**Robotic rehabilitation platform**

**Who needs it and why**
- We run physiotherapy clinics and build our own training equipment. Our technicians repair it on site.
- Therapists need one machine to assess and train ankle, knee, hip and trunk, standing or seated: a powered tilting foot platform, a powered tilting seat, a handrail and a screen.

**Targets**
- Patients up to 150 kg on either platform.
- Hold and move that weight 120 mm off the tilt axis all day; carry it at the edge of the standing area for a moment.
- Feet: ±25° fore and aft, ±15° sideways. Seat: ±10° both ways. At least 150°/s.
- Standing area 350 mm across for ankle work, 500 mm for both feet (15° in any direction). Changed without tools or lifting.
- Measure the forces under feet and seat.
- Powered adjustment: seat height 130 mm, seat fore and aft 180 mm, feet sideways ±90 mm.
- Handrail: 500 N horizontally. Screen: positioned by hand, takes a 100 N push.

**Limits**
- Bay 2.0 × 2.0 m with the screen folded in; standing surface at most 400 mm high; 330 kg.
- 115 or 230 V, 1400 VA.
- Indoor use, uneven floors, disinfectant wipes, spilt drinks.
- IEC 60601-1. No opening beside the moving platform may admit a toe. Emergency stop within the patient's reach.

**Must fit**
- Ankle sandal: two 10 mm pins 260 mm apart, four M8 screws at 220 × 120 mm.
- Knee stabiliser: two 20 mm posts, 80 mm apart, ahead of the feet.
- 22-inch screen, VESA 100.

**Volume and cost**
- 60 a year. Parts and shop work under €30,000 each.

**Maker**
- A mid-sized equipment builder with machining, fabrication, assembly and electronics, and regional suppliers for castings, mouldings, pressings, printing, extrusions, gears, upholstery and coating.

# The design

**What 150 kg asks of a tilt axis**

The patient weighs 1472 N. At 120 mm off the axis that is 177 N m, held all day. At the edge of a 500 mm standing area it is 368 N m for a moment. The ring that widens the platform reaches 275 mm. With its edge 112 mm above the axes and 18° down, a patient there brings 1472 × (0.275 × cos 18° + 0.112 × sin 18°) = 436 N m. I size each axis for 200 N m continuous and 450 N m peak. At 150°/s, 200 N m is 524 W. With 30% lost in the reducer that is 748 W, so a 750 W servo per axis fits.

**Two axes under a 400 mm step**

Three upright screw actuators could tilt the platform. With joints at 150 mm radius, ±25° needs ±63 mm of travel. With about 200 mm for motor, gears and nut besides its stroke, such an actuator is about 390 mm long at mid stroke, before its joints and the platform. That breaks the height limit.

I use two crossing axes instead. A cradle pitches between two cheeks, and a rocker rolls inside the cradle. The foot plate's face lies 112 mm above the crossing and the drive reaches 177 mm below it. Hung in a well in the base, 61 mm off the floor, this puts the standing surface at 350 mm.

Roll uses a size 32 strain wave reducer, 120:1, driven by a 1:1 belt: 2.39 N m × 120 × 0.7 = 201 N m, up to the rated 3000/120 = 25 rpm or 150°/s. The motor's top speed of 3600 rpm gives 180°/s with less torque. The reducer bears 281 N m mean and 459 N m peak. At 450 N m the motor gives 450/(120 × 0.7) = 5.4 of its 7 N m peak.

A second strain wave unit in line with the pitch axis would add about 90 mm to the 354 mm across the cheeks, and it is a dear reducer. Pitch gets a 20:1 planetary gearbox lying under the cradle, with an 18-tooth pinion on a sector of a 90-tooth wheel: 2.39 × 100 × 0.85 = 203 N m. At 450 N m the gearbox gives 90 of its 120 N m. The tooth force is 450/0.1125 = 4.0 kN, or 4.3 kN with its radial part, against 4.5 kN allowed at the gearbox shaft. The pinion is case-hardened 16MnCr5 and the sector 42CrMo4 with hardened teeth.

**The same drive under the seat**

The seat needs the same torque over less angle. The cost aim decides: one drive design is built twice, and only the number and places of the polyurethane buffers and their pins differ. Each drive carries a six-axis load cell for 4000 N and 450 N m under the plate or seat.

**Small and large standing area**

Interchangeable plates would mean lifting a 550 mm aluminium disc of about 13 kg. Instead a ring surrounds the 400 mm plate and makes it 550 mm. Three 12 mm stainless bolts lock the ring either to the fixed rim or to the plate. Each handle lifts out of one cup, slides 22 mm and drops into the other. The bolts have tapered noses, and one nose enters before the other leaves, so the ring stays located. With all the weight on the ring's edge at one bolt, that bolt carries about 1.9 kN. Over 12 mm of engagement this is 1900/(12 × 12) = 13 MPa on the aluminium. Two switches per latch let the drives run only when all three handles agree.

**Keeping toes out**

A straight-sided plate needs a wide gap to tilt. Here plate, ring and rim meet on spheres about the axes' crossing, 2.5 mm apart. The bolts' holes are drilled into the upright edges of plate and ring before the spheres are turned. A drill that starts on a finished sphere needs a flat 21 mm wide, which would open the gap to about 11 mm. Spun aluminium shields and bowls carry the spheres on downward. At 30° of pitch the plate's shield still reaches about 10 mm below the ring's upper edge. The bowls also lead spills away from the drives.

**Feet sideways, seat lengthwise**

A cross-slide under the seat would widen its tail by the whole sideways travel, where the therapist stands. So the base with deck, rail and foot drive moves sideways ±110 mm, and the seat column moves 220 mm lengthwise. Both run on size 20 profile rails.

Each slide has a Tr16x4 screw and a 1.9 N m gearmotor: 1.9 × 2π/0.004 × 0.37 = 1100 N at 15 mm/s. That moves the base even while a patient pulls 500 N on the rail, and the screw holds itself. A bought 4000 N lifting column gives 150 mm of height. After the patient's weight, 2500 N remain for chair and drive.

**Handrail and screen arm**

The rail is 80 × 40 × 3 mm steel tube, 1210 mm above its post feet. If one post takes the whole 500 N, its foot sees 605 N m. The 20 mm foot plate, weakened by two 11 mm holes, has 3.9 cm³: 156 MPa against 235. A doubler under the base plate brings the M10 screws' thread to 14 mm.

The screen arm has friction pivots and a parallelogram that keeps the screen upright. About 7 kg at 344 mm is 24 N m; the 850 N gas spring at 28 mm gives about the same, and friction covers the rest.

**Sixty a year**

At this volume a casting pattern saves little, since the bores still need milling. The drives' aluminium pieces are mostly milled from 6061, and frames are sawn S235 box section and laser-cut plate. Rail, block and nut seats are milled after welding, because welding pulls them out of line; 1 mm is left for that. The deck is 12 mm aluminium, about 24 kg. In steel of that thickness it would weigh 69 kg and take the machine past 330 kg. Moulds and forms stay simple: for the cushions' foam and covers, the two vacuum-formed seat shells, the white skirts and the spun pieces. Latch cups, belt guards and the rail's grip are sintered PA12.

**Power, cables and stopping**

Mains passes a fused inlet and a medical isolating transformer to a 1000 W, 48 V supply and a 320 W, 24 V supply. Two tilt motors at their rated 750 W need 1500 W, so a 6 F capacitor helps: from 48 to 40 V it gives ½ × 6 × (48² − 40²) = 2.1 kJ, about 2 kW for a second.

An energy chain crosses the base slide, and a 42 mm hose takes the seat's cables up from the tail. The electronics lie under the deck, most of them at its long end, so there is no separate cabinet in the bay. The stop button sits on the rail. It and five safety edges report to a safety controller: the button stops every drive, an edge the slides and the lift.

**Building and repairing it**

Both tilt drives are built on the bench; the belt goes on together with its pulleys, as it won't pass their flanges later. Frame, slides, base, foot drive and electronics follow, then rail, foot plate, deck, skirts, seat and arm. For repair the seat runs back, the skirts come off, and the deck is lifted and drawn out sideways. With the foot plate off too, six screws hold the foot drive. Six of the ten floor feet are set from above, with the grey skirts off.

**Check against the brief**

- *Load and torque:* continuous, met by calculation under the feet with the weight's line 120 mm from the axis. A spot 120 mm out on the plate comes to 156 mm when that side is 25° down, and needs 230 N m. On the cushion, 232 mm above the axis, such a spot comes to 158 mm at 10° and needs 233 N m, besides the chair. The motors give that only for a time. Whether it is wanted all day is to be asked of the buyer; if so, the motors must be larger. Under the seat the chair's own weight takes most of the 23 N m in hand; that and the heat run are to be tested. Edge load met by calculation, 368 of 450 N m at 250 mm from the centre with the platform level, and about 400 N m tilted 15° towards the load. A patient can also stand on the ring's outermost edge, at 275 mm. That needs 405 N m, and 436 N m when 18° down, where a peak of 400 N m would fall short. The platform's own weight adds about 4 N m there, which makes 440 of 450 N m: to be tested.
- *Angles and speed:* feet met, ±30° and ±18°, and 18° with the ring; speed met, 180°/s. Seat ±13° is met only with the base at or left of its middle. To the right the chair would reach the left post, so seat tilt is barred there: missed for that half. The left post, with rail end and stop button, must move clear of the tilted chair; how far is to be worked out.
- *Standing areas:* met, 400 and 550 mm. Tool-free change met.
- *Force measurement:* fitted; accuracy to be tested.
- *Adjustment:* met, 150, 220 and ±110 mm.
- *Handrail:* the post feet hold by calculation; welds and base plate to be tested. *Screen push:* to be tested.
- *Bay:* met, about 1.8 × 1.7 m including slide travel. *Height:* met, 350 mm. *Mass:* about 300 of 330 kg by estimate, too close to call met: the pieces are to be summed and the first machine weighed.
- *Mains:* the transformer is made for 115 or 230 V and rated 1400 VA. Both supplies at full output give 1320 W and, at about 90% efficiency, draw 1470 VA. So the controller must hold the mean load lower; its limit is to be worked out, then tested.
- *Toes:* the spheres hold 2.5 mm, but the holes that the bolts have left, in plate or rim, stay open 12.4 mm wide: to be tested with a probe, and any that it enters must be closed. The latch cups in the ring are 16 mm wide inside and can admit a small toe: missed there, though no drive moves anything in them. Each cup needs a flush lid, lifted by hand; how it stays in, and how a finger gets hold of it, is to be worked out. The grey skirts move sideways 27 mm above the floor, and under the post feet and beside the tail the opening is about 80 mm high. These gaps can admit a toe too: the skirts need a soft lip down to the floor, carried on across those openings, still to be designed. With both foot axes at their full ends, beyond the brief's range, the shield's edge would rise about 5 mm above the face, so the controller caps the combined tilt at 30°, which still allows 25° with 15°. With the ring on the plate the cap is 18°, or the ring's shield would rise too. Both caps must hold at full speed and after any single fault: to be tested.
- *Floors:* levelling feet fitted, but the outer six screw out only 6 mm before their lock nuts run off the thread. The buyer must say how uneven the floors are; beyond 6 mm, the studs must be longer. *Wipes, spills and IEC 60601-1:* to be tested. *Emergency stop:* on the rail, reach to be tested, standing and seated, with the left post moved.
- *Sandal, knee posts and screen:* met, to the given patterns.
- *Cost:* not costed; parts and shop work must be priced against the €30,000 before release. The repeated drive, the planetary pitch stage and the simple moulds serve it.

One more weakness: the roll axis's only brake is in the motor, ahead of the belt. A broken belt leaves that axis unbraked. Each roll reducer needs a spring-applied brake on its input shaft, behind the belt; its size and room are to be worked out.

The moved left post, the cup lids, the skirts' lip and the roll brakes are not in the model below yet. No patient should use the machine until all of them are in and the open tests are passed.

design.py (build123d, millimetres) builds the pieces and their assembly, and ends with product, the parts list, where each made piece names the folder of its shop programs. Its other words: bodies: what moves as one, the first standing still; joins: how the copies of a body hold; joints: a tree, each at 0 in the pose drawn; stops: copies that meet at the end of a range; loops: pins that close a linkage; couples: gears, screws, belts and cables; cables: drawn only; order: each copy with the way it comes from, and how far; show: about six seconds of the product at work; slings: cloth or cord fast to two bodies; carries: the load of its use; yearly: how many are made in a year; spec: the ratings, loads, sizes and flows of such a product; drives: what moves each axis; tools: tool points with their payload. Part 1 of 6:

FILE: design.py
"""Rehabilitation robot: a tilting foot plate and a tilting seat, three positioning drives, a handrail and a screen arm.

The origin is on the floor under the platform's centre. The patient faces +x, and +y is the patient's left.
"""
import functools
import math
from typing import NamedTuple

from build123d import *


UP, DOWN, FRONT, BACK, LEFT, RIGHT = (0, 0, 1), (0, 0, -1), (1, 0, 0), (-1, 0, 0), (0, 1, 0), (0, -1, 0)
BOTH = (-1, 1)
CUT = Mode.SUBTRACT
PITCH = {3: 0.5, 4: 0.7, 5: 0.8, 6: 1, 8: 1.25, 10: 1.5}
CLEARANCE = {2.9: 3.2, 3: 3.4, 4: 4.5, 4.2: 4.5, 4.8: 5.5, 5: 5.5, 6: 6.6, 8: 9, 10: 11}
PILOT = {2.9: 2.3, 4.2: 3.3, 4.8: 3.8, 5: 3.5}  # for tapping and wood screws
CAP, SUNK, BUTTON, GRUB, WOOD, TAPPING = "ISO4762", "ISO10642", "ISO7380", "ISO4026", "WOOD", "TAPPING"
CAP_HEAD = {3: 5.5, 4: 7, 5: 8.5, 6: 10, 8: 13, 10: 16}
LEAD_IN, PRESS, PLAY = 0.5, 0.06, 0.06
EDGE_BREAK = 0.3  # on cut edges that a hand meets
PIN_PRESS, RING_PRESS = 0.03, 0.01  # for ground dowel pins, and for the rings of bearings (k5 on a journal, N7 in a seat)


class Screws(NamedTuple):
    """A pattern of like screws. Each place is where a head bears, with z out of the work."""
    standard: str
    d: float
    length: float
    places: list


def sin(angle):
    return math.sin(math.radians(angle))


def cos(angle):
    return math.cos(math.radians(angle))


def polar(r, angle):
    return r * cos(angle), r * sin(angle)


def circle_of(d, count, start=0):
    return [polar(d / 2, start + 360 * k / count) for k in range(count)]


def corners(a, b):
    return [(i * a, j * b) for i in BOTH for j in BOTH]


def facing(way, points):
    return [Location(Plane(p, z_dir=way)) for p in points]


def within(frames, places):
    return [frame * place for frame in frames for place in places]


# ---------------------------------------------------------------- deck and platform
DECK_Z, DECK_T, DECK_R, DECK_LEFT, DECK_RIGHT = 350, 12, 420, 120, -435
DECK_SPAN, DECK_UNDER = DECK_LEFT - DECK_RIGHT, DECK_Z - DECK_T
PLATE_D, RING_D, RIM_D = 400, 550, 600
PLATFORM_T, PLATE_T, PLATE_RELIEF_D, RIM_FLANGE_D, RIM_NOTCH_W = 20, 16, 356, 648, 24
PLATFORM_UNDER = DECK_Z - PLATFORM_T
# Plate, ring and rim meet on spheres about the point where the tilt axes cross, so their gaps are the same at every tilt
PIVOT_DEPTH, BALL_GAP, LAND = 112, 2.5, 1.5
PIVOT_Z = DECK_Z - PIVOT_DEPTH
PLATE_BALL, RING_BALL = (math.hypot(d / 2, PIVOT_DEPTH) for d in (PLATE_D, RING_D))
LID_D, LID_W, LID_T, LID_CORNER, LID_GAP, FINGER_R = 324, 190, 4, 22, 1, 15
GRID_PITCH, GRID_D, GRID_W, AXIS_W, TICK_DEPTH, RING_TICK = 25, 388, 1.5, 2.5, 0.8, (208, 268)
RIM_TICK, RIM_TICK_W, RIM_TICK_STEP = (283, 291), 1, 10
SANDAL_THREAD, SANDAL_PIN_D = 8, 10  # under the lid, two pins locate the sandal and four screws hold it
SANDAL_THREADS, SANDAL_PINS = ([Pos(*p, DECK_Z - LID_T) for p in points] for points in (corners(110, 60), [(s * 130, 0) for s in BOTH]))
HATCH_X, HATCH_Y, HATCH_R, HATCH_BELLY, HATCH_T, HATCH_GAP = 353, 58, 28, 391, 6, 1.5
HATCH_SCREWS = Screws(SUNK, 6, 20, facing(UP, [(345, 0, DECK_Z), (367, 13, DECK_Z), (367, -13, DECK_Z)]))
KNEE_X, KNEE_BLOCK, KNEE_POST_D = 357, (60, 156, 40), 20  # under the hatch, two sockets take the knee stabiliser's posts
KNEE_SOCKETS = [Pos(KNEE_X, s * 40, DECK_UNDER) for s in BOTH]
KNEE_SCREWS = Screws(SUNK, 6, 20, facing(UP, [(HATCH_X + x, y, DECK_Z - HATCH_T) for x, y in corners(13, 64)]))

# Ring latches, three barrel bolts; x is outward and z = 0 is the deck's face
LATCH_ANGLES = (76, 196, 316)
LATCHES = [Rot(0, 0, angle) * Pos(0, 0, DECK_Z) for angle in LATCH_ANGLES]
GATE_IN, GATE_OUT, GATE_W, CUP_Y, CUP_L, CUP_W, CUP_WALL, HANDLE_D, HANDLE_L = 231, 253, 7, 38, 42, 18, 1.2, 6, 36
BOLT_D, BOLT_L, BOLT_NOSE, BOLT_TIP_D, BOLT_X, BOLT_Z, BOLT_PLAY, SOCKET_D, SOCKET_FLOOR = 12, 90, 6, 7, 209.5, -10, 0.1, 12.4, 184
BOLT_THROW, HANDLE_PLAY, GATE_DEPTH = GATE_OUT - GATE_IN, (GATE_W - HANDLE_D) / 2, HANDLE_D / 2 - BOLT_Z
BOLT = Location(Plane((BOLT_X, 0, BOLT_Z), x_dir=RIGHT, z_dir=FRONT))
HANDLE = facing(RIGHT, [(GATE_OUT, BOLT_D / 2 - 1, BOLT_Z)])[0]
CUPS = [Pos(GATE_IN, CUP_Y, 0), Pos(GATE_OUT, -CUP_Y, 0) * Rot(0, 0, 180)]
PLUNGER, PLUNGER_THREAD, PLUNGER_L = facing(DOWN, [(259, 0, BOLT_Z - (BOLT_D - BOLT_PLAY) / 2)])[0], 5, 12
SENSOR_D, SENSOR_PITCH, SENSOR_L = 5, 0.5, 25  # under each arm of a gate, a switch sees the handle lying in it
SENSORS = facing(DOWN, [(x, s * 11.5, -GATE_DEPTH - 0.3) for x, s in ((GATE_OUT, -1), (GATE_IN, 1))])
SENSOR_NUT_AF, SENSOR_NUT_T = 7, 2.5  # each switch is locked against the ring's underside
SENSOR_NUTS = facing(DOWN, [(at.position.X, at.position.Y, -PLATFORM_T) for at in SENSORS])
SENSOR_BOX, SENSOR_BOX_AT = (24, 90, 18), Rot(0, 0, LATCH_ANGLES[1] + 60) * Pos(245, 0, PLATFORM_UNDER) * Rot(180, 0, 0)
BOX_SCREWS = Screws(CAP, 4, 25, facing(UP, [(0, s * 38, SENSOR_BOX[2]) for s in BOTH]))


def by_the_latches(r, z, *angles):
    return facing(DOWN, [(*polar(r, latch + angle), z) for latch in LATCH_ANGLES for angle in angles])


RIM_SCREWS = Screws(CAP, 5, 14, by_the_latches(312, PLATFORM_UNDER, -8, 8, 60))

# A spun shield carries each tilting edge's sphere on downward, and a spun bowl the sphere that faces it: no gap opens for a toe
SHIELD_T, SHIELD_BEND, SHIELD_FLANGE, BOWL_FLANGE, BOWL_GAP, SPACER_STUD, SPACER_AF = 1.5, 4, 7, 6, 0.5, 7, 8
SHIELDS = {"plate": (PLATE_BALL, 197, 94), "ring": (RING_BALL, 271, 88)}  # sphere, radius of the screws, and the lower edge's angle from the top
BOWLS = {"ring": (PLATE_BALL + BALL_GAP, 243, 115), "rim": (RING_BALL + BALL_GAP, 311, 90)}  # sphere, radius and length of the spacers
SHIELD_SCREWS = {which: Screws(CAP, 4, 8, by_the_latches(r, PLATFORM_UNDER - SHIELD_T, 30, 90)) for which, (_, r, _) in SHIELDS.items()}
BOWL_SPACERS = {which: by_the_latches(r, PLATFORM_UNDER, 30, 90) for which, (_, r, _) in BOWLS.items()}
BOWL_SCREWS = {which: Screws(BUTTON, 5, 8, within(BOWL_SPACERS[which], [Pos(0, 0, length + SHIELD_T)])) for which, (_, _, length) in BOWLS.items()}

# ---------------------------------------------------------------- floor frame and slides
FLOOR_Z, TUBE_W, TUBE_H, TUBE_WALL, FACING = 16, 40, 30, 5, 1  # every seat of a rail, block, pillow or nut is milled after welding
GUIDE_Z = FLOOR_Z + TUBE_H - FACING
GUIDE_W, GUIDE_H, GUIDE_PITCH, BLOCK_L, BLOCK_W, BLOCK_H = 20, 17.5, 60, 76, 63, 30  # size 20 profile rail, flanged block
GUIDE_GROOVE = (-GUIDE_W / 2, GUIDE_W / 2 + 2)  # the rail is pushed against its first wall
BLOCK_HOLES = corners(20, 26.5)
SLIDE_Z, STROKE = GUIDE_Z + BLOCK_H, 220
BASE_GUIDE_X, BASE_GUIDE_Y, BASE_GUIDE_L, BASE_BLOCK_Y = 230, -560, 840, (130, -305)
SEAT_GUIDE_X, SEAT_GUIDE_Y, SEAT_GUIDE_L, SEAT_BLOCK_X = -820, 60, 400, 44
TIE_Y, TAIL_BEAM_BACK = (-580, -310, 310), 60
TAIL_FEET, FOOT_THREAD, FOOT_BOSS_D, FOOT_NUT_T = (-35, 290), 10, 20, 5
OUTRIGGER_Y, OUTRIGGER_REACH, OUTRIGGER_W, OUTRIGGER_T = (-580, -105, 270), 25, 40, 12  # their feet are set from above, with the grey skirts off
BEAM_FLAT_Z, BEAM_SIDE = FLOOR_Z + TUBE_WALL, BASE_GUIDE_X + TUBE_W / 2
OUTRIGGERS = [Pos(s * BEAM_SIDE, y, BEAM_FLAT_Z) * Rot(0, 0, 90 - 90 * s) for s in BOTH for y in OUTRIGGER_Y]
COLUMN_X, SKIRT_GAP = -515, 35
BASE_GUIDES = [Pos(s * BASE_GUIDE_X, BASE_GUIDE_Y, GUIDE_Z) * Rot(0, 0, 90) for s in BOTH]
SEAT_GUIDES = [Pos(SEAT_GUIDE_X, s * SEAT_GUIDE_Y, GUIDE_Z) for s in BOTH]
BASE_BLOCKS = [Pos(s * BASE_GUIDE_X, y, GUIDE_Z) * Rot(0, 0, 90) for s in BOTH for y in BASE_BLOCK_Y]
SEAT_BLOCKS = [Pos(COLUMN_X + x, y, GUIDE_Z) for x, y in corners(SEAT_BLOCK_X, SEAT_GUIDE_Y)]


def guide_screws(length):
    count = int((length - GUIDE_W) // GUIDE_PITCH) + 1
    return Screws(CAP, 5, 16, facing(UP, [(length / 2 + (k - (count - 1) / 2) * GUIDE_PITCH, 0, 9) for k in range(count)]))


BASE_GUIDE_SCREWS, SEAT_GUIDE_SCREWS = guide_screws(BASE_GUIDE_L), guide_screws(SEAT_GUIDE_L)

# Lead screw set, used under the base and in the tail; the origin is on the screw, at mid travel
SCREW_Z, LEAD, LEAD_D, LEAD_JOURNAL_D, LEAD_BEARING = 47, 4, 16, 12, (12, 28, 8)
SCREW_SETS = [Pos(170, 125, SCREW_Z) * Rot(0, 0, 90), Pos(-590, 0, SCREW_Z)]
NUTS = [SCREW_SETS[0], SCREW_SETS[1] * Pos(STROKE / 2, 0, 0)]
NUT_L, NUT_D, NUT_FLANGE_D, NUT_FLANGE_T, NUT_BRACKET_W, NUT_FLOAT = 48, 28, 48, 8, 50, 0.6  # the nut finds its place before its screws are tightened
SCREW_BED_X, SCREW_BED_W, SCREW_BED_T, SCREW_BED_TOP = (-217, 165), 80, 7, -25
PILLOW_X, PILLOW_T, PILLOW_W, PILLOW_TOP, PILLOW_SCREW_Y = (STROKE + NUT_L) / 2, 20, 54, 21, 21
GEARMOTOR_X, GEARMOTOR_D, GEARMOTOR_L, GEARMOTOR_PILOT, GEARMOTOR_SHAFT = -217, 50, 150, 24, 10
COUPLING_X, COUPLING_D, COUPLING_L, SHAFT_FLAT, SWITCH_Y = -175, 28, 32, 0.5, 31
COUPLING_SCREWS = Screws(GRUB, 5, 8, facing(UP, [(COUPLING_X + s * 9, 0, d / 2 - SHAFT_FLAT + 8) for s, d in zip(BOTH, (GEARMOTOR_SHAFT, LEAD_JOURNAL_D))]))
PILLOW_SCREWS = Screws(CAP, 5, 50, facing(UP, [(x, s * PILLOW_SCREW_Y, PILLOW_TOP - 3) for s in BOTH for x in (-PILLOW_X - PILLOW_T / 2, PILLOW_X + PILLOW_T / 2, GEARMOTOR_X + PILLOW_T / 2)]))
GEARMOTOR_SCREWS = Screws(CAP, 4, 25, facing(FRONT, [(GEARMOTOR_X + PILLOW_T - 3, *p) for p in circle_of(36, 4, 45)]))
NUT_SCREWS = Screws(CAP, 5, 12, facing(BACK, [(-NUT_L / 2 + 5, *p) for p in circle_of(38, 4, 45)]))
LIMIT_SWITCHES = [Pos(s * (STROKE / 2 + 10), SWITCH_Y, SCREW_BED_TOP) for s in BOTH]
SWITCH_SCREWS = Screws(CAP, 3, 16, within(LIMIT_SWITCHES, facing(UP, [(s * 9, 0, 11) for s in BOTH])))
BRACKET_HOLES = [(12, s * 17) for s in BOTH]

# Tail
TAIL_X, TAIL_FRONT, TAIL_W, TAIL_Z, TAIL_T = -890, -400, 200, (16, 140), 2
TAIL_SLOT_X, TAIL_SLOT_W, HOSE_D, HOSE_X = -830, 144, 42, -935
HOSE_THREAD, HOSE_THREAD_L, HOSE_BORE, HOSE_AF = 40, 13, 33, 46  # M40x1.5 conduit entry, IEC 60423
HOSE_SEAL_FREE, HOSE_SEAL_T = 1.5, 1.2  # the entry's sealing washer, free and squeezed
PULL_L, PULL_H, PULL_DEPTH, PULL_WALL, PULL_LIP = 122, 20, 12, 1.5, 4
PULLS = [Location(Plane((-560, s * TAIL_W / 2, 115), x_dir=FRONT, z_dir=(0, s, 0))) for s in BOTH]
LUG_D, LUG_X, LUG_Z = 12, (-470, -850), 27
LUG_L = TAIL_W / 2 - TAIL_T - SEAT_GUIDE_Y - TUBE_W / 2
TAIL_SCREWS = Screws(BUTTON, 5, 12, [at for s in BOTH for at in facing((0, s, 0), [(x, s * TAIL_W / 2, LUG_Z) for x in LUG_X])])
BELLOWS_T, STRIP_X, STRIP_L, STRIP_T = 0.8, -848, 32, 4
STRIP_SCREWS = Screws(TAPPING, 4.2, 13, facing(UP, [(STRIP_X, s * 55, TAIL_Z[1] + BELLOWS_T + STRIP_T) for s in BOTH]))

# ---------------------------------------------------------------- base frame and skirts
BASE_T, SKIRT_R, BASE_BEAM_Y, CROSS_BEAM_Y = 6, 413, (-720, 345), (-435, 300)  # a cross beam takes the moment of each handrail post
BASE_UNDER = SLIDE_Z - FACING
BASE_TOP = BASE_UNDER + BASE_T
LEG_D, LEG_WALL, CLEAT_T, CLEAT_W, CLEAT_DROP, CLEAT_REACH, CLEAT_SLOT = 30, 5, 3, 24, 34, 35, 4
OVAL = (math.pi * SKIRT_R, DECK_SPAN, math.pi * SKIRT_R, DECK_SPAN)
LEG_STATIONS = (72, 432, 778, 980, 1150, 1684, 1900, 2200, 2500, 2830, 3230, 3470)
WHITE_Z, WHITE_T, GREY_Z, GREY_T, FOOT_NOTCH = (213, DECK_UNDER), 4, (27, 212), 2, (92, 104)
WHITE_SKIRTS = {"rear": (901, 1700), "right": (1701, 3350), "front": (3351, 4605)}
GREY_SKIRTS = {"rear": (937, 1170), "right": (1662, 3192), "front": (3193, 4641)}
MOUTH_W, MOUTH_X, MOUTH_TOP, MOUTH_T, MOUTH_SLIT = TAIL_W + STROKE + 2 * SKIRT_GAP, -389, 260, 3, 10
INLET_STATION, INLET_Z, INLET_W, INLET_H = 1750, 130, 62, 28  # IEC 60320 C14 inlet


def on_oval(station, out=0):
    """The frame so far round the skirts' inner face, from the front of the left end; x points outward."""
    s = station % sum(OVAL)
    half, s = divmod(s, OVAL[0] + OVAL[1])
    turn = min(s, OVAL[0]) / OVAL[0] * 180
    return Pos(0, (DECK_LEFT, DECK_RIGHT)[int(half)], 0) * Rot(0, 0, 180 * half + turn) * Pos(SKIRT_R + out, max(s - OVAL[0], 0), 0)


LEGS = [on_oval(s, -LEG_D / 2) for s in LEG_STATIONS]
WHITE_SCREW_Z, GREY_SCREW_Z = DECK_UNDER - 24, 130
WHITE_SCREWS = Screws(BUTTON, 5, 40, within(LEGS, facing(FRONT, [(LEG_D / 2 + WHITE_T, 0, WHITE_SCREW_Z)])))  # through the legs into the deck's cleats
GREY_SCREWS = Screws(BUTTON, 5, 10, within(LEGS, facing(FRONT, [(LEG_D / 2 + GREY_T, 0, GREY_SCREW_Z)])))
DECK_SCREWS = Screws(CAP, 5, 10, within(LEGS, facing(DOWN, [(-CLEAT_REACH, 0, DECK_UNDER - CLEAT_T)])))
BASE_BLOCK_SCREWS = Screws(CAP, 6, 14, within(BASE_BLOCKS, facing(UP, [(*p, BASE_TOP - GUIDE_Z) for p in BLOCK_HOLES])))
INLET = on_oval(INLET_STATION, GREY_T) * Pos(0, 0, INLET_Z)
INLET_SCREWS = Screws(TAPPING, 2.9, 9.5, within([INLET], facing(FRONT, [(3, s * 37, 0) for s in BOTH])))

# The energy chain between base and floor frame lies on its side
CHAIN_D, CHAIN_X, CHAIN_Y, CHAIN_TURN_Y, CHAIN_END = 38, (-286, -388), (-300, -200), -421, (46, 24, 46)  # pairs: moving end, fixed end
SHELF_X, SHELF_Y, SHELF_T = (-411, -BEAM_SIDE), (-500, -180), 3
SHELF_TOP = BEAM_FLAT_Z + SHELF_T
CHAIN_Z = (BASE_UNDER + SHELF_TOP) / 2
CHAIN_ENDS = [Pos(CHAIN_X[0], CHAIN_Y[0], BASE_UNDER) * Rot(180, 0, 0), Pos(CHAIN_X[1], CHAIN_Y[1], SHELF_TOP)]
CHAIN_HOLES = [(s * 17, 0) for s in BOTH]
CHAIN_SCREWS = Screws(SUNK, 4, 10, [end * at for end, t in zip(CHAIN_ENDS, (BASE_T, SHELF_T)) for at in facing(DOWN, [(*p, -t) for p in CHAIN_HOLES])])

# ---------------------------------------------------------------- tilt drive, used twice; the origin is where its axes cross
FOOT_PITCH, FOOT_ROLL, RING_TILT, SEAT_TILT = 30, 18, 18, 13
MOTOR_SQUARE, MOTOR_L, MOTOR_PILOT, MOTOR_PCD, MOTOR_SHAFT, MOTOR_SHAFT_L = 80, 140, 70, 90, 19, 35  # 80 mm servo flange
MOTOR_TORQUE, MOTOR_RPM, MOTOR_TOP_RPM, GEARBOX_RATIO, REDUCER_RATIO = 2.39, 3000, 3600, 20, 120
MODULE, PINION_TEETH, SECTOR_TEETH, BACKLASH, SECTOR_HALF_ANGLE = 2.5, 18, 90, 0.12, 42
GEAR_CENTRES = MODULE * (PINION_TEETH + SECTOR_TEETH) / 2
AXIS_BEARING = (25, 52, 15)  # 6205
JOURNAL_D, BEARING_D, BEARING_W = AXIS_BEARING
BEARING_SEAT_D = BEARING_D - RING_PRESS
COLLAR_D, SHOULDER_D, JOURNAL_PROUD, MAGNET_D, MAGNET_T = 32, 46, 1.5, 6, 2.5
HOLDER_D, HOLDER_H = 18, 8  # aluminium, to keep the steel out of the magnet's field
BED_TOP, BED_T, BED_X, BED_WINDOW_X, BED_WINDOW_Y = -165, 12, 105, 44, (-140, 134)
BED_UNDER = BED_TOP - BED_T
CHEEK_Y, CHEEK_T, CHEEK_R, CHEEK_TOP, CHEEK_FOOT = 159, 18, 40, 39.5, 68
CHEEK_OUT = CHEEK_Y + CHEEK_T
CRADLE_H, CRADLE_ARM, CRADLE_BACK, CRADLE_FRONT, FRONT_T = 60, 16, -100, 62, 14
CRADLE_RIGHT, SECTOR_T = -(CHEEK_Y - 2), 20
CRADLE_LEFT = CHEEK_Y - 2 - SECTOR_T
STOP_R, STOP_ANGLE, SEAT_STOP_ANGLE, BUFFER_D, BUFFER_H, BUFFER_THREAD, BUFFER_PIN_D, ROLL_BUFFER_Y = 72, 32, 17, 20, 14, 6, 12, (32, 42)
GEARBOX_Y, GEARBOX_D, GEARBOX_L, GEARBOX_PILOT, GEARBOX_PCD, GEARBOX_SHAFT, GEARBOX_NECK, ADAPTER_L = 116, 78, 111, 60, 70, 22, 30, 31
BRACKET_T, BRACKET_X, PINION_Y, PINION_T, KEY_W, KEY_PROUD = 16, 80, 134, 24, 6, 2.5
REDUCER_FLANGE_D, REDUCER_D, REDUCER_PILOT, REDUCER_OUT_X, REDUCER_OUT_D, REDUCER_SHAFT, PILOT_D = 110, 90, 60, 14, 76, 14, 30
PULLEY_TEETH, BELT_CENTRES, BELT_ANGLE, BELT_W, BELT_T, BELT_TAKE_UP = 30, 100, 190, 15, 1.8, 2  # HTD 350-5M-15
PULLEY_D, PULLEY_X, PULLEY_HUB, PULLEY_L = 46.6, 77, 9, 27
ROLL_MOTOR_AT = polar(BELT_CENTRES, BELT_ANGLE)
ROCKER_BACK, ROCKER_R, ROCKER_SEAT, MOUNT_T = -46, 36, 25, 12
CELL_D, CELL_BODY_D, CELL_H, CELL_FLANGE_T, CELL_TOP_PCD, CELL_PILOT_H = 120, 84, 28, 10, 60, 2
CELL_TOP = PIVOT_DEPTH - PLATE_T
CELL_Z = CELL_TOP - CELL_H
ROCKER_TOP = CELL_Z - MOUNT_T
CAP_D, CAP_BORE, CAP_T, ENCODER_D, ENCODER_HOLE_X, BOARD_T = 76, 44, 4, 60, 26, 1.6
FOOT, SEAT = Pos(0, 0, PIVOT_Z), Pos(-476, 0, 630)
DRIVES = [FOOT, SEAT]
PITCH_MOTOR = Location(Plane((0, GEARBOX_Y - GEARBOX_L, -GEAR_CENTRES), x_dir=FRONT, z_dir=LEFT))
GEARBOX = Location(Plane((0, GEARBOX_Y, -GEAR_CENTRES), x_dir=FRONT, z_dir=LEFT))
PINION = Location(Plane((0, PINION_Y, -GEAR_CENTRES), x_dir=FRONT, z_dir=LEFT))
ROLL_MOTOR = Location(Plane((CRADLE_FRONT, *ROLL_MOTOR_AT), x_dir=UP, z_dir=FRONT))
PULLEYS = [Location(Plane((PULLEY_X, *p), x_dir=UP, z_dir=FRONT)) for p in ((0, 0), ROLL_MOTOR_AT)]
# The outer faces of the three axis bearings: sector side, far side, rocker
AXIS_ENDS = [Location(Plane(p, x_dir=x, z_dir=z)) for p, x, z in (((0, CHEEK_OUT, 0), FRONT, LEFT), ((0, -CHEEK_OUT, 0), BACK, RIGHT), ((CRADLE_BACK, 0, 0), LEFT, BACK))]
SHOULDER_T = CHEEK_T - BEARING_W
TRUNNIONS = {"long": (SHOULDER_T + 2, SECTOR_T + 12), "short": (SHOULDER_T + 2, CRADLE_ARM - 1), "roll": (ROCKER_BACK - CRADLE_BACK - BEARING_W, ROCKER_SEAT - 1)}  # collar, spigot
CHEEK_SCREWS = Screws(SUNK, 8, 30, facing(DOWN, [(*p, BED_UNDER) for p in corners(58, CHEEK_Y + CHEEK_T / 2)]))
CHEEK_DOWELS, DOWEL_D, DOWEL_L = facing(UP, [(*p, BED_TOP) for p in corners(43, CHEEK_Y + CHEEK_T / 2)]), 6, 20
BRACKET_SCREWS = Screws(SUNK, 8, 30, facing(DOWN, [(s * 62, GEARBOX_Y + BRACKET_T / 2, BED_UNDER) for s in BOTH]))
BED_HOLES = corners(88, 100)
GEARBOX_SCREWS = Screws(CAP, 6, 20, within([GEARBOX], facing(UP, [(*p, BRACKET_T - 6.5) for p in circle_of(GEARBOX_PCD, 4, 45)])))
MOTOR_HOLES = circle_of(MOTOR_PCD, 4, 45)
PITCH_MOTOR_SCREWS = Screws(CAP, 6, 40, within([PITCH_MOTOR], facing(UP, [(*p, ADAPTER_L) for p in MOTOR_HOLES])))
ROLL_MOTOR_SCREWS = Screws(CAP, 6, 25, within([ROLL_MOTOR], facing(UP, [(*p, FRONT_T) for p in MOTOR_HOLES])))
PINION_SCREWS = Screws(CAP, 6, 16, within([PINION], facing(UP, [(0, 0, PINION_T + 2)])))
SECTOR_SCREWS = Screws(CAP, 8, 30, facing(RIGHT, [(x, CRADLE_LEFT - CRADLE_ARM, z) for x, z in corners(27, 18)]))
SECTOR_DOWELS = facing(LEFT, [(s * 29, CRADLE_LEFT, 0) for s in BOTH])
ARM_MIDDLES = (CRADLE_RIGHT + CRADLE_ARM / 2, CRADLE_LEFT - CRADLE_ARM / 2)
FRONT_SCREWS = Screws(CAP, 8, 30, facing(FRONT, [(CRADLE_FRONT + FRONT_T, y, s * 20) for y in ARM_MIDDLES for s in BOTH]))
FRONT_DOWELS = facing(FRONT, [(CRADLE_FRONT, y, 0) for y in ARM_MIDDLES])
REDUCER_SCREWS = Screws(CAP, 5, 20, facing(BACK, [(CRADLE_FRONT - 10, *p) for p in circle_of(100, 12, 15)]))
ROCKER_SCREWS = Screws(CAP, 8, 70, facing(BACK, [(ROCKER_BACK, *p) for p in circle_of(56, 6)]))
PULLEY_SCREWS = Screws(GRUB, 5, 8, [at * facing(BACK, [(-d / 2 - 8, 0, PULLEY_HUB / 2)])[0] for at, d in zip(PULLEYS, (REDUCER_SHAFT, MOTOR_SHAFT))])
MOUNT_SCREWS = Screws(SUNK, 8, 25, facing(UP, [(x, s * 25, CELL_Z) for x in (-30, 2) for s in BOTH]))
CELL_SCREWS = Screws(CAP, 6, 20, facing(UP, [(*p, CELL_Z + CELL_FLANGE_T) for p in circle_of(104, 6, 30)]))
CAP_SCREWS = Screws(CAP, 4, 12, facing(UP, [(*p, CAP_T) for p in circle_of(66, 4, 45)]))
ENCODER_SCREWS = Screws(CAP, 3, 5, facing(UP, [(s * ENCODER_HOLE_X, 0, CAP_T + BOARD_T) for s in BOTH]))
PLATE_SCREWS = Screws(SUNK, 8, 25, facing(UP, [(*p, DECK_Z - LID_T) for p in circle_of(CELL_TOP_PCD, 6)]))
GUARD_WALL, GUARD_R, GUARD_X, GUARD_NOTCH_W, GUARD_NOTCH_H = 3, 30, 109, 14, 8
GUARD_SCREWS = Screws(CAP, 4, 12, facing(FRONT, [(CRADLE_FRONT + FRONT_T + 4, y, z) for y, z in ((-52, -47), (40, 0))]))


def pitch_buffers(angles):
    return facing(RIGHT, [(STOP_R * sin(a), CHEEK_Y, -STOP_R * cos(a)) for a in angles])


BUFFER_PIN_HOLES = pitch_buffers((-SEAT_STOP_ANGLE, 0, SEAT_STOP_ANGLE))  # the middle one stops the foot plate, the outer two the seat


def roll_buffers(ys):
    return facing(UP, [(CRADLE_BACK + CHEEK_T / 2, s * y, CRADLE_H / 2) for y in ys for s in BOTH])


# The foot drive hangs in the base on two plates; their shims are chosen to bring the foot plate level with the rim
HANGER_T, HANGER_X, HANGER_L, PIT, PACKER_W, SHIM_T = 6, (70, 166), 228, (125, 192), 32, 1
PACKER_Z = PIVOT_Z + BED_TOP + SHIM_T
HANGER_BED_SCREWS = Screws(SUNK, 8, 25, facing(UP, [(*p, BASE_TOP + HANGER_T) for p in BED_HOLES]))
HANGER_SCREWS = Screws(SUNK, 6, 12, facing(UP, [(s * 152, y, BASE_TOP + HANGER_T) for s in BOTH for y in (-90, 0, 90)]))

# ---------------------------------------------------------------- carriage and lifting column
LIFT_RANGE, LIFT_FORCE = (-40, 110), 4000
CARRIAGE_L, CARRIAGE_W, CARRIAGE_T = 176, 190, 8
COLUMN_Z, HEAD_PLATE_T, HEAD_PLATE_X, HEAD_PLATE_W = SLIDE_Z + 2 * CARRIAGE_T, 10, (-105, 105), 250
HEAD_PLATE_Z = SEAT.position.Z + BED_UNDER - HEAD_PLATE_T
OUTER_W, OUTER_L, INNER_W, COLUMN_END_T, COLUMN_HOLES = 140, 280, 128, 16, corners(48, 48)
COLUMN = Pos(COLUMN_X, 0, 0)
SEAT_BLOCK_SCREWS = Screws(SUNK, 6, 16, within(SEAT_BLOCKS, facing(UP, [(*p, BLOCK_H + CARRIAGE_T) for p in BLOCK_HOLES])))
NUT_BRACKET_SCREWS = Screws(SUNK, 6, 20, [nut * at for nut, top in zip(NUTS, (BASE_TOP, SLIDE_Z + CARRIAGE_T)) for at in facing(UP, [(*p, top - SCREW_Z) for p in BRACKET_HOLES])])
COLUMN_FOOT_SCREWS = Screws(CAP, 6, 14, facing(UP, [(COLUMN_X + x, y, COLUMN_Z) for x, y in corners(SEAT_BLOCK_X, 82)]))
OUTER_SCREWS = Screws(SUNK, 8, 20, facing(DOWN, [(COLUMN_X + x, y, COLUMN_Z - CARRIAGE_T) for x, y in COLUMN_HOLES]))
INNER_SCREWS = Screws(SUNK, 8, 25, facing(UP, [(COLUMN_X + x, y, HEAD_PLATE_Z + HEAD_PLATE_T) for x, y in COLUMN_HOLES]))
SEAT_BED_SCREWS = Screws(SUNK, 8, 20, facing(DOWN, [(SEAT.position.X + x, y, HEAD_PLATE_Z) for x, y in BED_HOLES]))
ACTUATOR_WAY = (COLUMN_X - 28, 30, 14)  # x, y, d
TONGUE_T, TONGUE_TOP, TONGUE_TIP = 4, 117, -203
TONGUE_SCREWS = Screws(BUTTON, 6, 16, facing(FRONT, [(COLUMN_X + OUTER_W / 2 + TONGUE_T, s * 25, COLUMN_Z + COLUMN_END_T / 2) for s in BOTH]))
REST_X, REST_LEG_X, REST_Y, REST_TOP = (-435, -394), -424, SEAT_GUIDE_Y + TUBE_W / 2, TONGUE_TOP - TONGUE_T - 0.5
REST_SCREWS = Screws(SUNK, 5, 10, [at for s in BOTH for at in facing((0, s, 0), [(x, s * (REST_Y + TONGUE_T), FLOOR_Z + TUBE_H / 2) for x in (-416, -402)])])

# ---------------------------------------------------------------- seat cover and chair; the origin is the seat drive's
COVER_WALL, COVER_CORNER, COVER_EDGE, COVER_GAP, SPACER_L = 3.55, 55, 24, 2.5, 15  # the wall is the mean that forming leaves, and the gap takes up the scatter of both shells
COVER_TOP, COVER_UNDER = CHEEK_TOP + SPACER_L + COVER_WALL, BED_UNDER - HEAD_PLATE_T - COVER_WALL
COVER_WAIST = (-99, -152, 141, 204.5)  # height, back, front, half width
COVER_ENDS = {"hood": (COVER_TOP, -117, 119, 194.5), "tub": (COVER_UNDER, -136, 129, 197.5)}
HOOD_OPENING, HOOD_SILL, HOOD_NOTCH, TUB_OPENING = 176, 34, (34, -26), OUTER_W + 6
COVER_HOSE_Y, COVER_HOSE_DROP = -45, 36
HOOD_SLOT_X, HOOD_SLOT_Z, HOOD_SLOT_W = (10, 70), (-40, -65), 8
COVER_SCREWS = Screws(BUTTON, 5, 12, facing(DOWN, [(x, s * 95, COVER_UNDER) for s in BOTH for x in (-55, 55)]))
HOOD_SCREWS = Screws(BUTTON, 4, 25, facing(UP, [(0, s * 166, COVER_TOP) for s in BOTH]))
RISER_D, RISER_H, PAN_T, PAN_CORNER = 90, 40, 18, 30
PAN_HALF = ((165, 120), (60, 195), (-60, 195), (-175, 120))  # its corners are cut back, to leave a finger's room over the hood at every tilt
PAN_Z = CELL_TOP + RISER_H
PAN_TOP = PAN_Z + PAN_T
BAR_T, BAR_PLAY, ARM_BAR_W, BACK_BAR_W, ARM_X = 10, 0.2, 45, 80, 7
BAR_Z = PAN_TOP - BAR_PLAY - BAR_T / 2
ARM_BAR_Y, ARM_BAR_TOP, ARM_BAR_R, ARM_KNOB_Y, ARM_RANGE, KNOB_THREAD = (57, 274, 347), 344, 30, 78, (-10, 30), 8
ARM_PLATE, ARM_PLATE_T = (260, 80, 30), 6
BACK_BAR_X, BACK_BAR_TOP, BACK_BAR_R, BACK_KNOB_X = (-85, -271), 465, 45, -110
PLY_T, WELT_T = 12, 3
CUSHION_HALF = ((206, 0), (202, 34), (188, 66), (183, 110), (173, 166), (130, 208), (30, 218), (-50, 217), (-142, 210), (-186, 168), (-196, 80), (-198, 0))
CUSHION_H, CUSHION_EDGE, SEAT_BOARD = 78, 42, (350, 380, 65)
ARM_PAD_HALF = ((66, 0), (65, 83), (58, 136), (31, 171), (-2, 181), (-34, 171), (-55, 135), (-64, 72), (-68, 0))
ARM_PAD_Y, ARM_PAD_H, ARM_PAD_EDGE, ARM_BOARD = 307, 46, 30, (100, 290, 40)
HIP_PAD_HALF = ((55, 0), (53, 40), (38, 76), (0, 89), (-38, 76), (-53, 40), (-55, 0))
HIP_PAD_Z, HIP_PAD_H, HIP_PAD_EDGE, HIP_BOARD = 262, 35, 22, (76, 130, 30)
BACK_PAD_HALF = ((98, 0), (97, 82), (92, 149), (70, 189), (0, 201), (-70, 189), (-92, 149), (-97, 82), (-98, 0))
BACK_PAD_Z, BACK_PAD_H, BACK_PAD_EDGE, BACK_SHELL_EDGE = 442, 50, 26, 8
SIDES = [Pos(ARM_X, 0, 0) * Rot(0, 0, a) for a in (0, 180)]
ARM_PLATE_AT = Pos(0, ARM_PAD_Y, ARM_BAR_TOP + BAR_T / 2)
ARM_PAD = ARM_PLATE_AT * Location(Plane((0, 0, ARM_PLATE_T), x_dir=LEFT, z_dir=UP))
HIP_PAD = Location(Plane((0, ARM_BAR_Y[1] - BAR_T / 2, HIP_PAD_Z), x_dir=UP, z_dir=RIGHT))
BACK_SHELL = Location(Plane((BACK_BAR_X[1] + BAR_T / 2, 0, BACK_PAD_Z), x_dir=UP, z_dir=FRONT))
PAN_SCREWS = Screws(SUNK, 8, 70, facing(UP, [(*p, PAN_TOP) for p in circle_of(CELL_TOP_PCD, 6)]))
CUSHION_SCREWS = Screws(WOOD, 5, 28, facing(DOWN, [(x, s * 95, PAN_Z) for x in (150, -160) for s in BOTH]))
ARM_PAD_SCREWS = Screws(WOOD, 5, 16, within([ARM_PLATE_AT], facing(DOWN, [(*p, 0) for p in corners(105, 22)])))
HIP_PAD_SCREWS = Screws(WOOD, 5, 20, facing(LEFT, [(0, ARM_BAR_Y[1] + BAR_T / 2, HIP_PAD_Z + s * 20) for s in BOTH]))
BACK_SCREWS = Screws(WOOD, 5, 20, facing(BACK, [(BACK_BAR_X[1] - BAR_T / 2, y, BACK_PAD_Z - 20 + z) for y, z in corners(24, 25)]))

# ---------------------------------------------------------------- handrail
RAIL_W, RAIL_H, RAIL_CORNER, RAIL_WALL, RAIL_Z = 80, 40, 14, 3, 1310
RAIL_CENTRE, RAIL_R, RAIL_ANGLE, RAIL_START = (-20, 106), 485, 126, -115
RAIL_X = RAIL_CENTRE[0] + RAIL_R
BOW_R, BOW_ANGLE, BOW_STRAIGHTS = 340, 93.7, (36, 77)
LEFT_POST_W, LEFT_POST_AT = 60, (-2.5, -48)
POST_FOOT_W, POST_FOOT_T, POST_FOOT_X, POST_WAY_D = 80, 20, (-215, 46), 18
DOUBLER_X, DOUBLER_W, DOUBLER_T = (-265, -82), 170, 8  # it reaches under the beams
POST_HOLES, POST_HOLE_D = facing(LEFT, [(0, RAIL_H / 2, z) for z in (45, 105)]), 7
POST_Z = BASE_TOP + POST_FOOT_T
LOOP_REACH, LOOP_DROP, LOOP_R, LOOP_WALL, LOOP_SPIGOT, SPIGOT_PLAY, LEVER_X = 130, 120, 36, 3.2, 27, 0.2, -12
STOP_COLLAR_D, STOP_COLLAR_T, STOP_D, STOP_HOLE_D = 48, 5, 22, 30  # 22 mm panel hole to IEC 60947-5-1
RAIL_END = Pos(*RAIL_CENTRE, RAIL_Z) * Rot(0, 0, RAIL_ANGLE) * Pos(RAIL_R, 0, 0)
LEFT_POST = RAIL_END * Pos(*LEFT_POST_AT, 0)
STOP = LEFT_POST * Pos(0, 0, RAIL_H / 2)
BOW_START = Location(Plane((RAIL_X, RAIL_START, RAIL_Z), x_dir=FRONT, z_dir=LEFT))
BOW_END = BOW_START * Pos(0, BOW_R, -BOW_STRAIGHTS[0]) * Rot(BOW_ANGLE, 0, 0) * Pos(0, -BOW_R, -BOW_STRAIGHTS[1])
RIGHT_POST = BOW_END * Rot(0, 180, 0)
RIGHT_POST_L = (BOW_END.position.Z - POST_Z) / sin(BOW_ANGLE)
POST_FEET = [LEFT_POST * Pos(0, 0, BASE_TOP - RAIL_Z), Pos(RAIL_X, (RIGHT_POST * Pos(0, 0, RIGHT_POST_L)).position.Y, BASE_TOP)]
POST_FOOT_SCREWS = Screws(CAP, 10, 35, facing(UP, [(x, s * 25, POST_FOOT_T) for x in (-185, -110) for s in BOTH]))
LOOP_SCREWS = Screws(TAPPING, 4.8, 13, facing(DOWN, [(s * 14, -13, -RAIL_H / 2) for s in BOTH]))
STOP_SCREWS = Screws(SUNK, 3, 8, facing(UP, [(*p, STOP_COLLAR_T) for p in circle_of(39, 3, 30)]))
LEVER = facing(RIGHT, [(LEVER_X, LEFT_POST_AT[1] - RAIL_H / 2, -LOOP_DROP)])[0]

# ---------------------------------------------------------------- screen arm
ARM_POST_ANGLE, ARM_POST_D, ARM_POST_WALL, ARM_POST_H, POST_CAP_D, POST_CAP_H, POST_CAP_PLUG = 24.7, 64, 3, 231, 68, 12, 40
SPINDLE_D, SPINDLE_SEAT, SPINDLE_H, WAY_D, BUSH_D, BUSH_FLANGE_D, PIVOT_GAP = 24, 26, 30, 14, 28, 36, 2
SPINDLE_PLAY = 0.1  # the bush closes by half of it when it is pressed in
GROOVE_Z, GROOVE_W, GROOVE_D = 18, 7, 21
STOP_PIN_R, STOP_PIN_D, STOP_PIN_L, STOP_PIN_SEAT, TRACK_DEPTH, LIFT_STOP_L, LIFT_STOP_PROUD = 22.5, 8, 32, 22, 9, 12, 4
LINK_L, LINK_W, LINK_H, LINK_EDGE, LINK_LID_T, LINK_COVER_T = 245, 70, 50, 5, 2, 1.5
LINK_LID = ((-22, 11), (38, 27), (97, 11))
KNUCKLE_W, KNUCKLE_H, KNUCKLE_REACH, PIN_SPACING, KNUCKLE_SLOT, KNUCKLE_ROOF, EDGE = 58, 58, 70, 28, 40.4, 4, 3
NOSE_R = (KNUCKLE_H - PIN_SPACING) / 2
LIFT_L, LIFT_W, LIFT_H, LIFT_WALL, LIFT_CORNER, LIFT_TOP, FORK_L, FORK_GAP, FORK_TONGUE = 344, 68, 62, 3, 6, 19, 58, 59, 26
PIN_D, SHOULDER_L, DISC_T, DISC_H = 10, 6.2, 1.1, 1.2
SPRING_PIN_X, SPRING_PIN_D, SPRING_PIN_L, STAY_PIN_L, STAY_W, STAY_T = 70, 8, 60, 55, 40, 2
HEAD_W, HEAD_H, TILT_X, EAR_R, EAR_T, VESA_X, VESA_T, VESA_PLATE, VESA = 60, 54, 48, 21, 14, 32, 6, 120, 100  # VESA 100
SCREEN_W, SCREEN_H, SCREEN_T, SCREEN_BACK, SCREEN_BEZEL, SCREEN_Z = 516, 313, 19, (300, 190, 17), 12, 10
SWING, FOLD, RISE, PAN, TILT = -17.3, -115.7, 15.5, -63, 4.1
SWING_LIMIT, FOLD_LIMIT, RISE_LIMIT, PAN_LIMIT, TILT_LIMIT = 90, 135, 35, 90, 15
RISE_LIMITS = (-RISE_LIMIT, RISE_LIMIT)
LIFT_UNDER = LIFT_TOP - LIFT_H
FORK_HEEL = (28, LIFT_UNDER)
FORK_LEAN = math.degrees(math.atan2(LIFT_UNDER, FORK_HEEL[0]) - math.acos(LIFT_TOP / math.hypot(*FORK_HEEL)))
FORK_ROOF_X = (NOSE_R - (LIFT_TOP - LIFT_WALL) * cos(RISE_LIMIT)) / sin(RISE_LIMIT) + 1.5  # going up, the fork's roof meets the elbow
LIFT_STOP = (Pos(KNUCKLE_REACH, KNUCKLE_H - NOSE_R) * Rot(0, 0, FORK_LEAN - RISE_LIMIT) * Pos(LIFT_TOP + STOP_PIN_D / 2, 24)).position  # going down, its cheeks meet two pins
HEAD_NOSE = EDGE + (VESA_X - EDGE - (HEAD_H / 2 - EDGE) * sin(TILT_LIMIT)) / cos(TILT_LIMIT)
ARM_POST = Pos(*RAIL_CENTRE, RAIL_Z + RAIL_H / 2) * Pos(*polar(RAIL_R, ARM_POST_ANGLE), 0) * Rot(0, 0, SWING)
POST_CAP = ARM_POST * Pos(0, 0, ARM_POST_H + POST_CAP_H)
LINK = POST_CAP * Pos(0, 0, PIVOT_GAP)
ELBOW = LINK * Pos(LINK_L, 0, LINK_H + PIVOT_GAP) * Rot(0, 0, FOLD)
LIFT = ELBOW * Pos(KNUCKLE_REACH, 0, KNUCKLE_H - NOSE_R) * Rot(0, -RISE, 0)
STAY = ELBOW * Pos(KNUCKLE_REACH, 0, NOSE_R) * Rot(0, -RISE, 0)
FORKS = [LIFT, LIFT * Pos(LIFT_L, 0, 0) * Rot(0, 0, 180)]
WRIST = ELBOW * Pos(2 * KNUCKLE_REACH + LIFT_L * cos(RISE), 0, LIFT_L * sin(RISE)) * Rot(0, 0, 180)
HEAD = WRIST * Pos(0, 0, KNUCKLE_H + PIVOT_GAP) * Rot(0, 0, 180 + PAN)
SCREEN = HEAD * Pos(TILT_X, 0, HEAD_H / 2) * Rot(0, -TILT, 0)
PIVOTS = [frame * Pos(0, 0, -PIVOT_GAP) for frame in (LINK, ELBOW, HEAD)]
STOP_PINS = [POST_CAP * Pos(-STOP_PIN_R, 0, 0), LINK * Pos(LINK_L - STOP_PIN_R, 0, LINK_H), WRIST * Pos(STOP_PIN_R, 0, KNUCKLE_H)]
SPRING_REACH, SPRING_D, SPRING_ROD_D, SPRING_ROD_L = LIFT_L - SPRING_PIN_X, 22, 10, 150


def spring_length(rise):
    return math.hypot(SPRING_REACH * cos(rise), SPRING_REACH * sin(rise) + PIN_SPACING)


SPRING = STAY * Rot(0, RISE - math.degrees(math.acos(SPRING_REACH * cos(RISE) / spring_length(RISE))), 0)
POST_CAP_SCREWS = Screws(BUTTON, 5, 10, [Rot(0, 0, a) * facing(FRONT, [(ARM_POST_D / 2, 0, -POST_CAP_H - 26)])[0] for a in (0, 90)])
SWING_SCREWS = Screws(BUTTON, 6, 30, facing(RIGHT, [(0, -GROOVE_D / 2 - 30, GROOVE_Z - PIVOT_GAP)]))
PIVOT_SCREWS = Screws(GRUB, 6, 16, facing(RIGHT, [(0, -GROOVE_D / 2 - 16, GROOVE_Z - PIVOT_GAP)]))
LINK_COVER_SCREWS = Screws(BUTTON, 3, 8, facing(DOWN, [(x, s * 22, -LINK_COVER_T) for x in (50, 215) for s in BOTH]))
FORK_SCREWS = Screws(SUNK, 4, 8, [at for s in BOTH for at in facing((0, s, 0), [(SPRING_PIN_X, s * LIFT_W / 2, z) for z in (-14, -29)])])
VESA_SCREWS = Screws(CAP, 4, 12, facing(BACK, [(VESA_X, y, SCREEN_Z + z) for y, z in corners(VESA / 2, VESA / 2)]))
LOCK_X, LOCK_Z, LOCK_THREAD, FORK_HOLLOW = 51, -30, 6, 43
LOCK_KNOB = facing(RIGHT, [(LOCK_X, -STAY_W / 2, LOCK_Z)])[0]
ANVIL_SCREWS = Screws(GRUB, LOCK_THREAD, 12, facing(LEFT, [(LOCK_X, STAY_W / 2 + 12.1, LOCK_Z)]))  # the knob squeezes the stay against it


def both_sides(x, y, z):
    return [facing((0, s, 0), [(x, s * y, z)])[0] for s in BOTH]


LIFT_PINS, TILT_PINS = both_sides(KNUCKLE_REACH, KNUCKLE_W / 2, KNUCKLE_H - NOSE_R), both_sides(TILT_X, HEAD_W / 2, HEAD_H / 2)
LIFT_STOPS = both_sides(LIFT_STOP.X, KNUCKLE_W / 2, LIFT_STOP.Y)

# ---------------------------------------------------------------- electronics
TRAY_Y, TRAY_R, TRAY_T, TRAY_WINDOW = (-812, -330), 400, 5, (165, -760, -345)
TRAY_Z = BASE_TOP + TUBE_H
TRAY_TOP, LUG_REACH, UNIT_FOOT_T = TRAY_Z + TRAY_T, 8, 2
UNITS = {  # width, length, height and places, all outside the sphere in which the ring tilts
    "Servo drive": ((32, 150, 97), [Pos(-185 + 45 * k, -435, TRAY_TOP) for k in range(4)]),
    "Safety controller": ((45, 100, 115), [Pos(10, -425, TRAY_TOP)]),
    "Contactor": ((45, 80, 85), [Pos(x, -425, TRAY_TOP) for x in (70, 125)]),
    "Buffer capacitor": ((80, 200, 76), [Pos(195, -460, TRAY_TOP)]),
    "Computer": ((120, 130, 50), [Pos(-105, -725, TRAY_TOP)]),
    "Motor supply": ((41, 295, 127), [Pos(330, -220, BASE_TOP)]),
    "Logic supply": ((30, 215, 115), [Pos(280, -260, BASE_TOP)]),
    "Brake resistor": ((40, 165, 22), [Pos(-310, -545, BASE_TOP)]),
}
UNIT_SCREWS = Screws(CAP, 4, 8, [at * p for size, places in UNITS.values() for at in places for p in facing(UP, [(0, s * (size[1] / 2 + LUG_REACH), UNIT_FOOT_T) for s in BOTH])])
TRANSFORMER, TRANSFORMER_D, TRANSFORMER_H, TRANSFORMER_HOLES = Pos(70, -695, TRAY_TOP), 200, 95, corners(82, 82)
TRANSFORMER_SCREWS = Screws(CAP, 5, 10, within([TRANSFORMER], facing(UP, [(*p, 3) for p in TRANSFORMER_HOLES])))
FAN, FAN_W, FAN_H, FAN_HOLES = Pos(105, -540, TRAY_TOP), 80, 25, corners(35.75, 35.75)
FAN_SCREWS = Screws(CAP, 4, 30, within([FAN], facing(UP, [(*p, FAN_H) for p in FAN_HOLES])))
STANDOFF_L, STANDOFF_D, BOARD_INSET = 12, 4.2, 5
CONTROL_BOARD, ACTUATOR_BOARD = (140, 100), (110, 70)
CONTROL_AT, ACTUATOR_AT = Pos(-130, -590, TRAY_Z + STANDOFF_L), Pos(0, -560, TRAY_Z + STANDOFF_L)

CONTROL_SOCKETS = {
    "supply": (50, -40), "fan": (-30, -40), "bridges": (60, 0), "halls": (52, 2), "computer": (58, 22),
    **{f"{name} limit {k + 1}": (x, -18 - 7 * k) for name, x in (("base", 60), ("seat", -60)) for k in range(2)},
    **{f"{name} encoder": (45 - 25 * k, 42) for k, name in enumerate(("foot pitch", "foot roll", "seat pitch", "seat roll"))},
    **{name: (-62 + 9 * k, 20) for k, name in enumerate(("servo 1", "servo 2", "servo 3", "servo 4", "safety", "foot cell", "seat cell"))},
}
ACTUATOR_SOCKETS = {"bridge supply": (-30, -25), "bridge inputs": (-47, -8), "hall outputs": (-47, 11), "lift": (-30, 25), "seat slide": (0, 25), "base slide": (30, 25)}


def board_holes(size):
    return corners(size[0] / 2 - BOARD_INSET, size[1] / 2 - BOARD_INSET)


STANDOFFS = [at * Pos(*p, -STANDOFF_L) for at, size in ((CONTROL_AT, CONTROL_BOARD), (ACTUATOR_AT, ACTUATOR_BOARD)) for p in board_holes(size)]
BOARD_SCREWS = Screws(CAP, 3, 6, within(STANDOFFS, [Pos(0, 0, STANDOFF_L + BOARD_T)]))
TRAY_SCREWS = Screws(CAP, 5, 12, facing(UP, [(s * BASE_GUIDE_X, y, TRAY_TOP) for s in BOTH for y in (-344, -680)]))
TAIL_WAY, SCREEN_WAY, STOP_WAY = (CHAIN_X[0], -240, 44), (345, -560, 24), (-290, 330, 24)  # cable holes in the base plate: x, y, d
EARTH_LUG_T, EARTH_STUD_L, EARTH_NUT_T = 1, 12, 4.7
FRAME_EARTHS = [Pos(-330 + 18 * k, -365, BASE_TOP) for k in range(4)]  # inlet, skirt, deck, tray
TRAY_EARTH, DECK_EARTH = Pos(-190, -655, TRAY_TOP) * Rot(0, 0, -90), Pos(-320, -345, DECK_UNDER) * Rot(180, 0, 0)
EARTH_STUD = on_oval(2050, GREY_T) * Location(Plane((0, 0, INLET_Z), x_dir=RIGHT, z_dir=BACK))
SKIRT_EARTH = EARTH_STUD * Pos(0, 0, GREY_T)
EARTH_SCREWS = Screws(CAP, 5, 8, within([*FRAME_EARTHS, TRAY_EARTH, DECK_EARTH], [Pos(0, 0, EARTH_LUG_T)]))

# A safety edge lies on each face that a positioning drive moves toward a limb
EDGE_T, EDGE_WAY_D = 8, 6.5
EDGES = {  # length, width and places
    "Tub edge": ((280, 38), [SEAT * Location(Plane((85, 0, COVER_UNDER), x_dir=RIGHT, z_dir=DOWN))]),
    "Skirt edge": ((300, 25), [Location(Plane((-SKIRT_R - WHITE_T, -35, DECK_UNDER - 18), x_dir=RIGHT, z_dir=BACK))]),
    "Tail edge": ((96, 20), [Location(Plane((TAIL_FRONT - 14, s * TAIL_W / 2, 86), x_dir=UP, z_dir=(0, s, 0))) for s in BOTH]),
    "Loop edge": ((116, 40), [RAIL_END * Location(Plane((0, 33, -LOOP_DROP - RAIL_H / 2), x_dir=RIGHT, z_dir=DOWN))]),
}
EDGE_WAYS = {name: within(places, [Pos(length / 2 - 5, 0, 0)]) for name, ((length, _), places) in EDGES.items()}  # the lead leaves under one end
LOOP_EDGE_WAY = facing(LEFT, [(0, LEFT_POST_AT[1] + RAIL_H / 2, -LOOP_DROP - RAIL_H / 2 - EDGE_T / 2)])[0]


# ================================================================ features that many pieces share
def block(x, y, z, mode=Mode.ADD):
    """A box between pairs of coordinates; a single number is a width about 0."""
    spans = [sorted(v) if isinstance(v, tuple) else (-v / 2, v / 2) for v in (x, y, z)]
    with Locations(tuple((a + b) / 2 for a, b in spans)):
        Box(*(b - a for a, b in spans), mode=mode)


def boss(places, d, start, end, mode=Mode.ADD):
    """A cylinder along the z of each place, or along z through the origin."""
    with Locations(*(places or [Location()])), Locations((0, 0, (start + end) / 2)):
        Cylinder(d / 2, abs(end - start), mode=mode)


def bore(places, d, depth, above=0):
    boss(places, d, -depth, above, CUT)
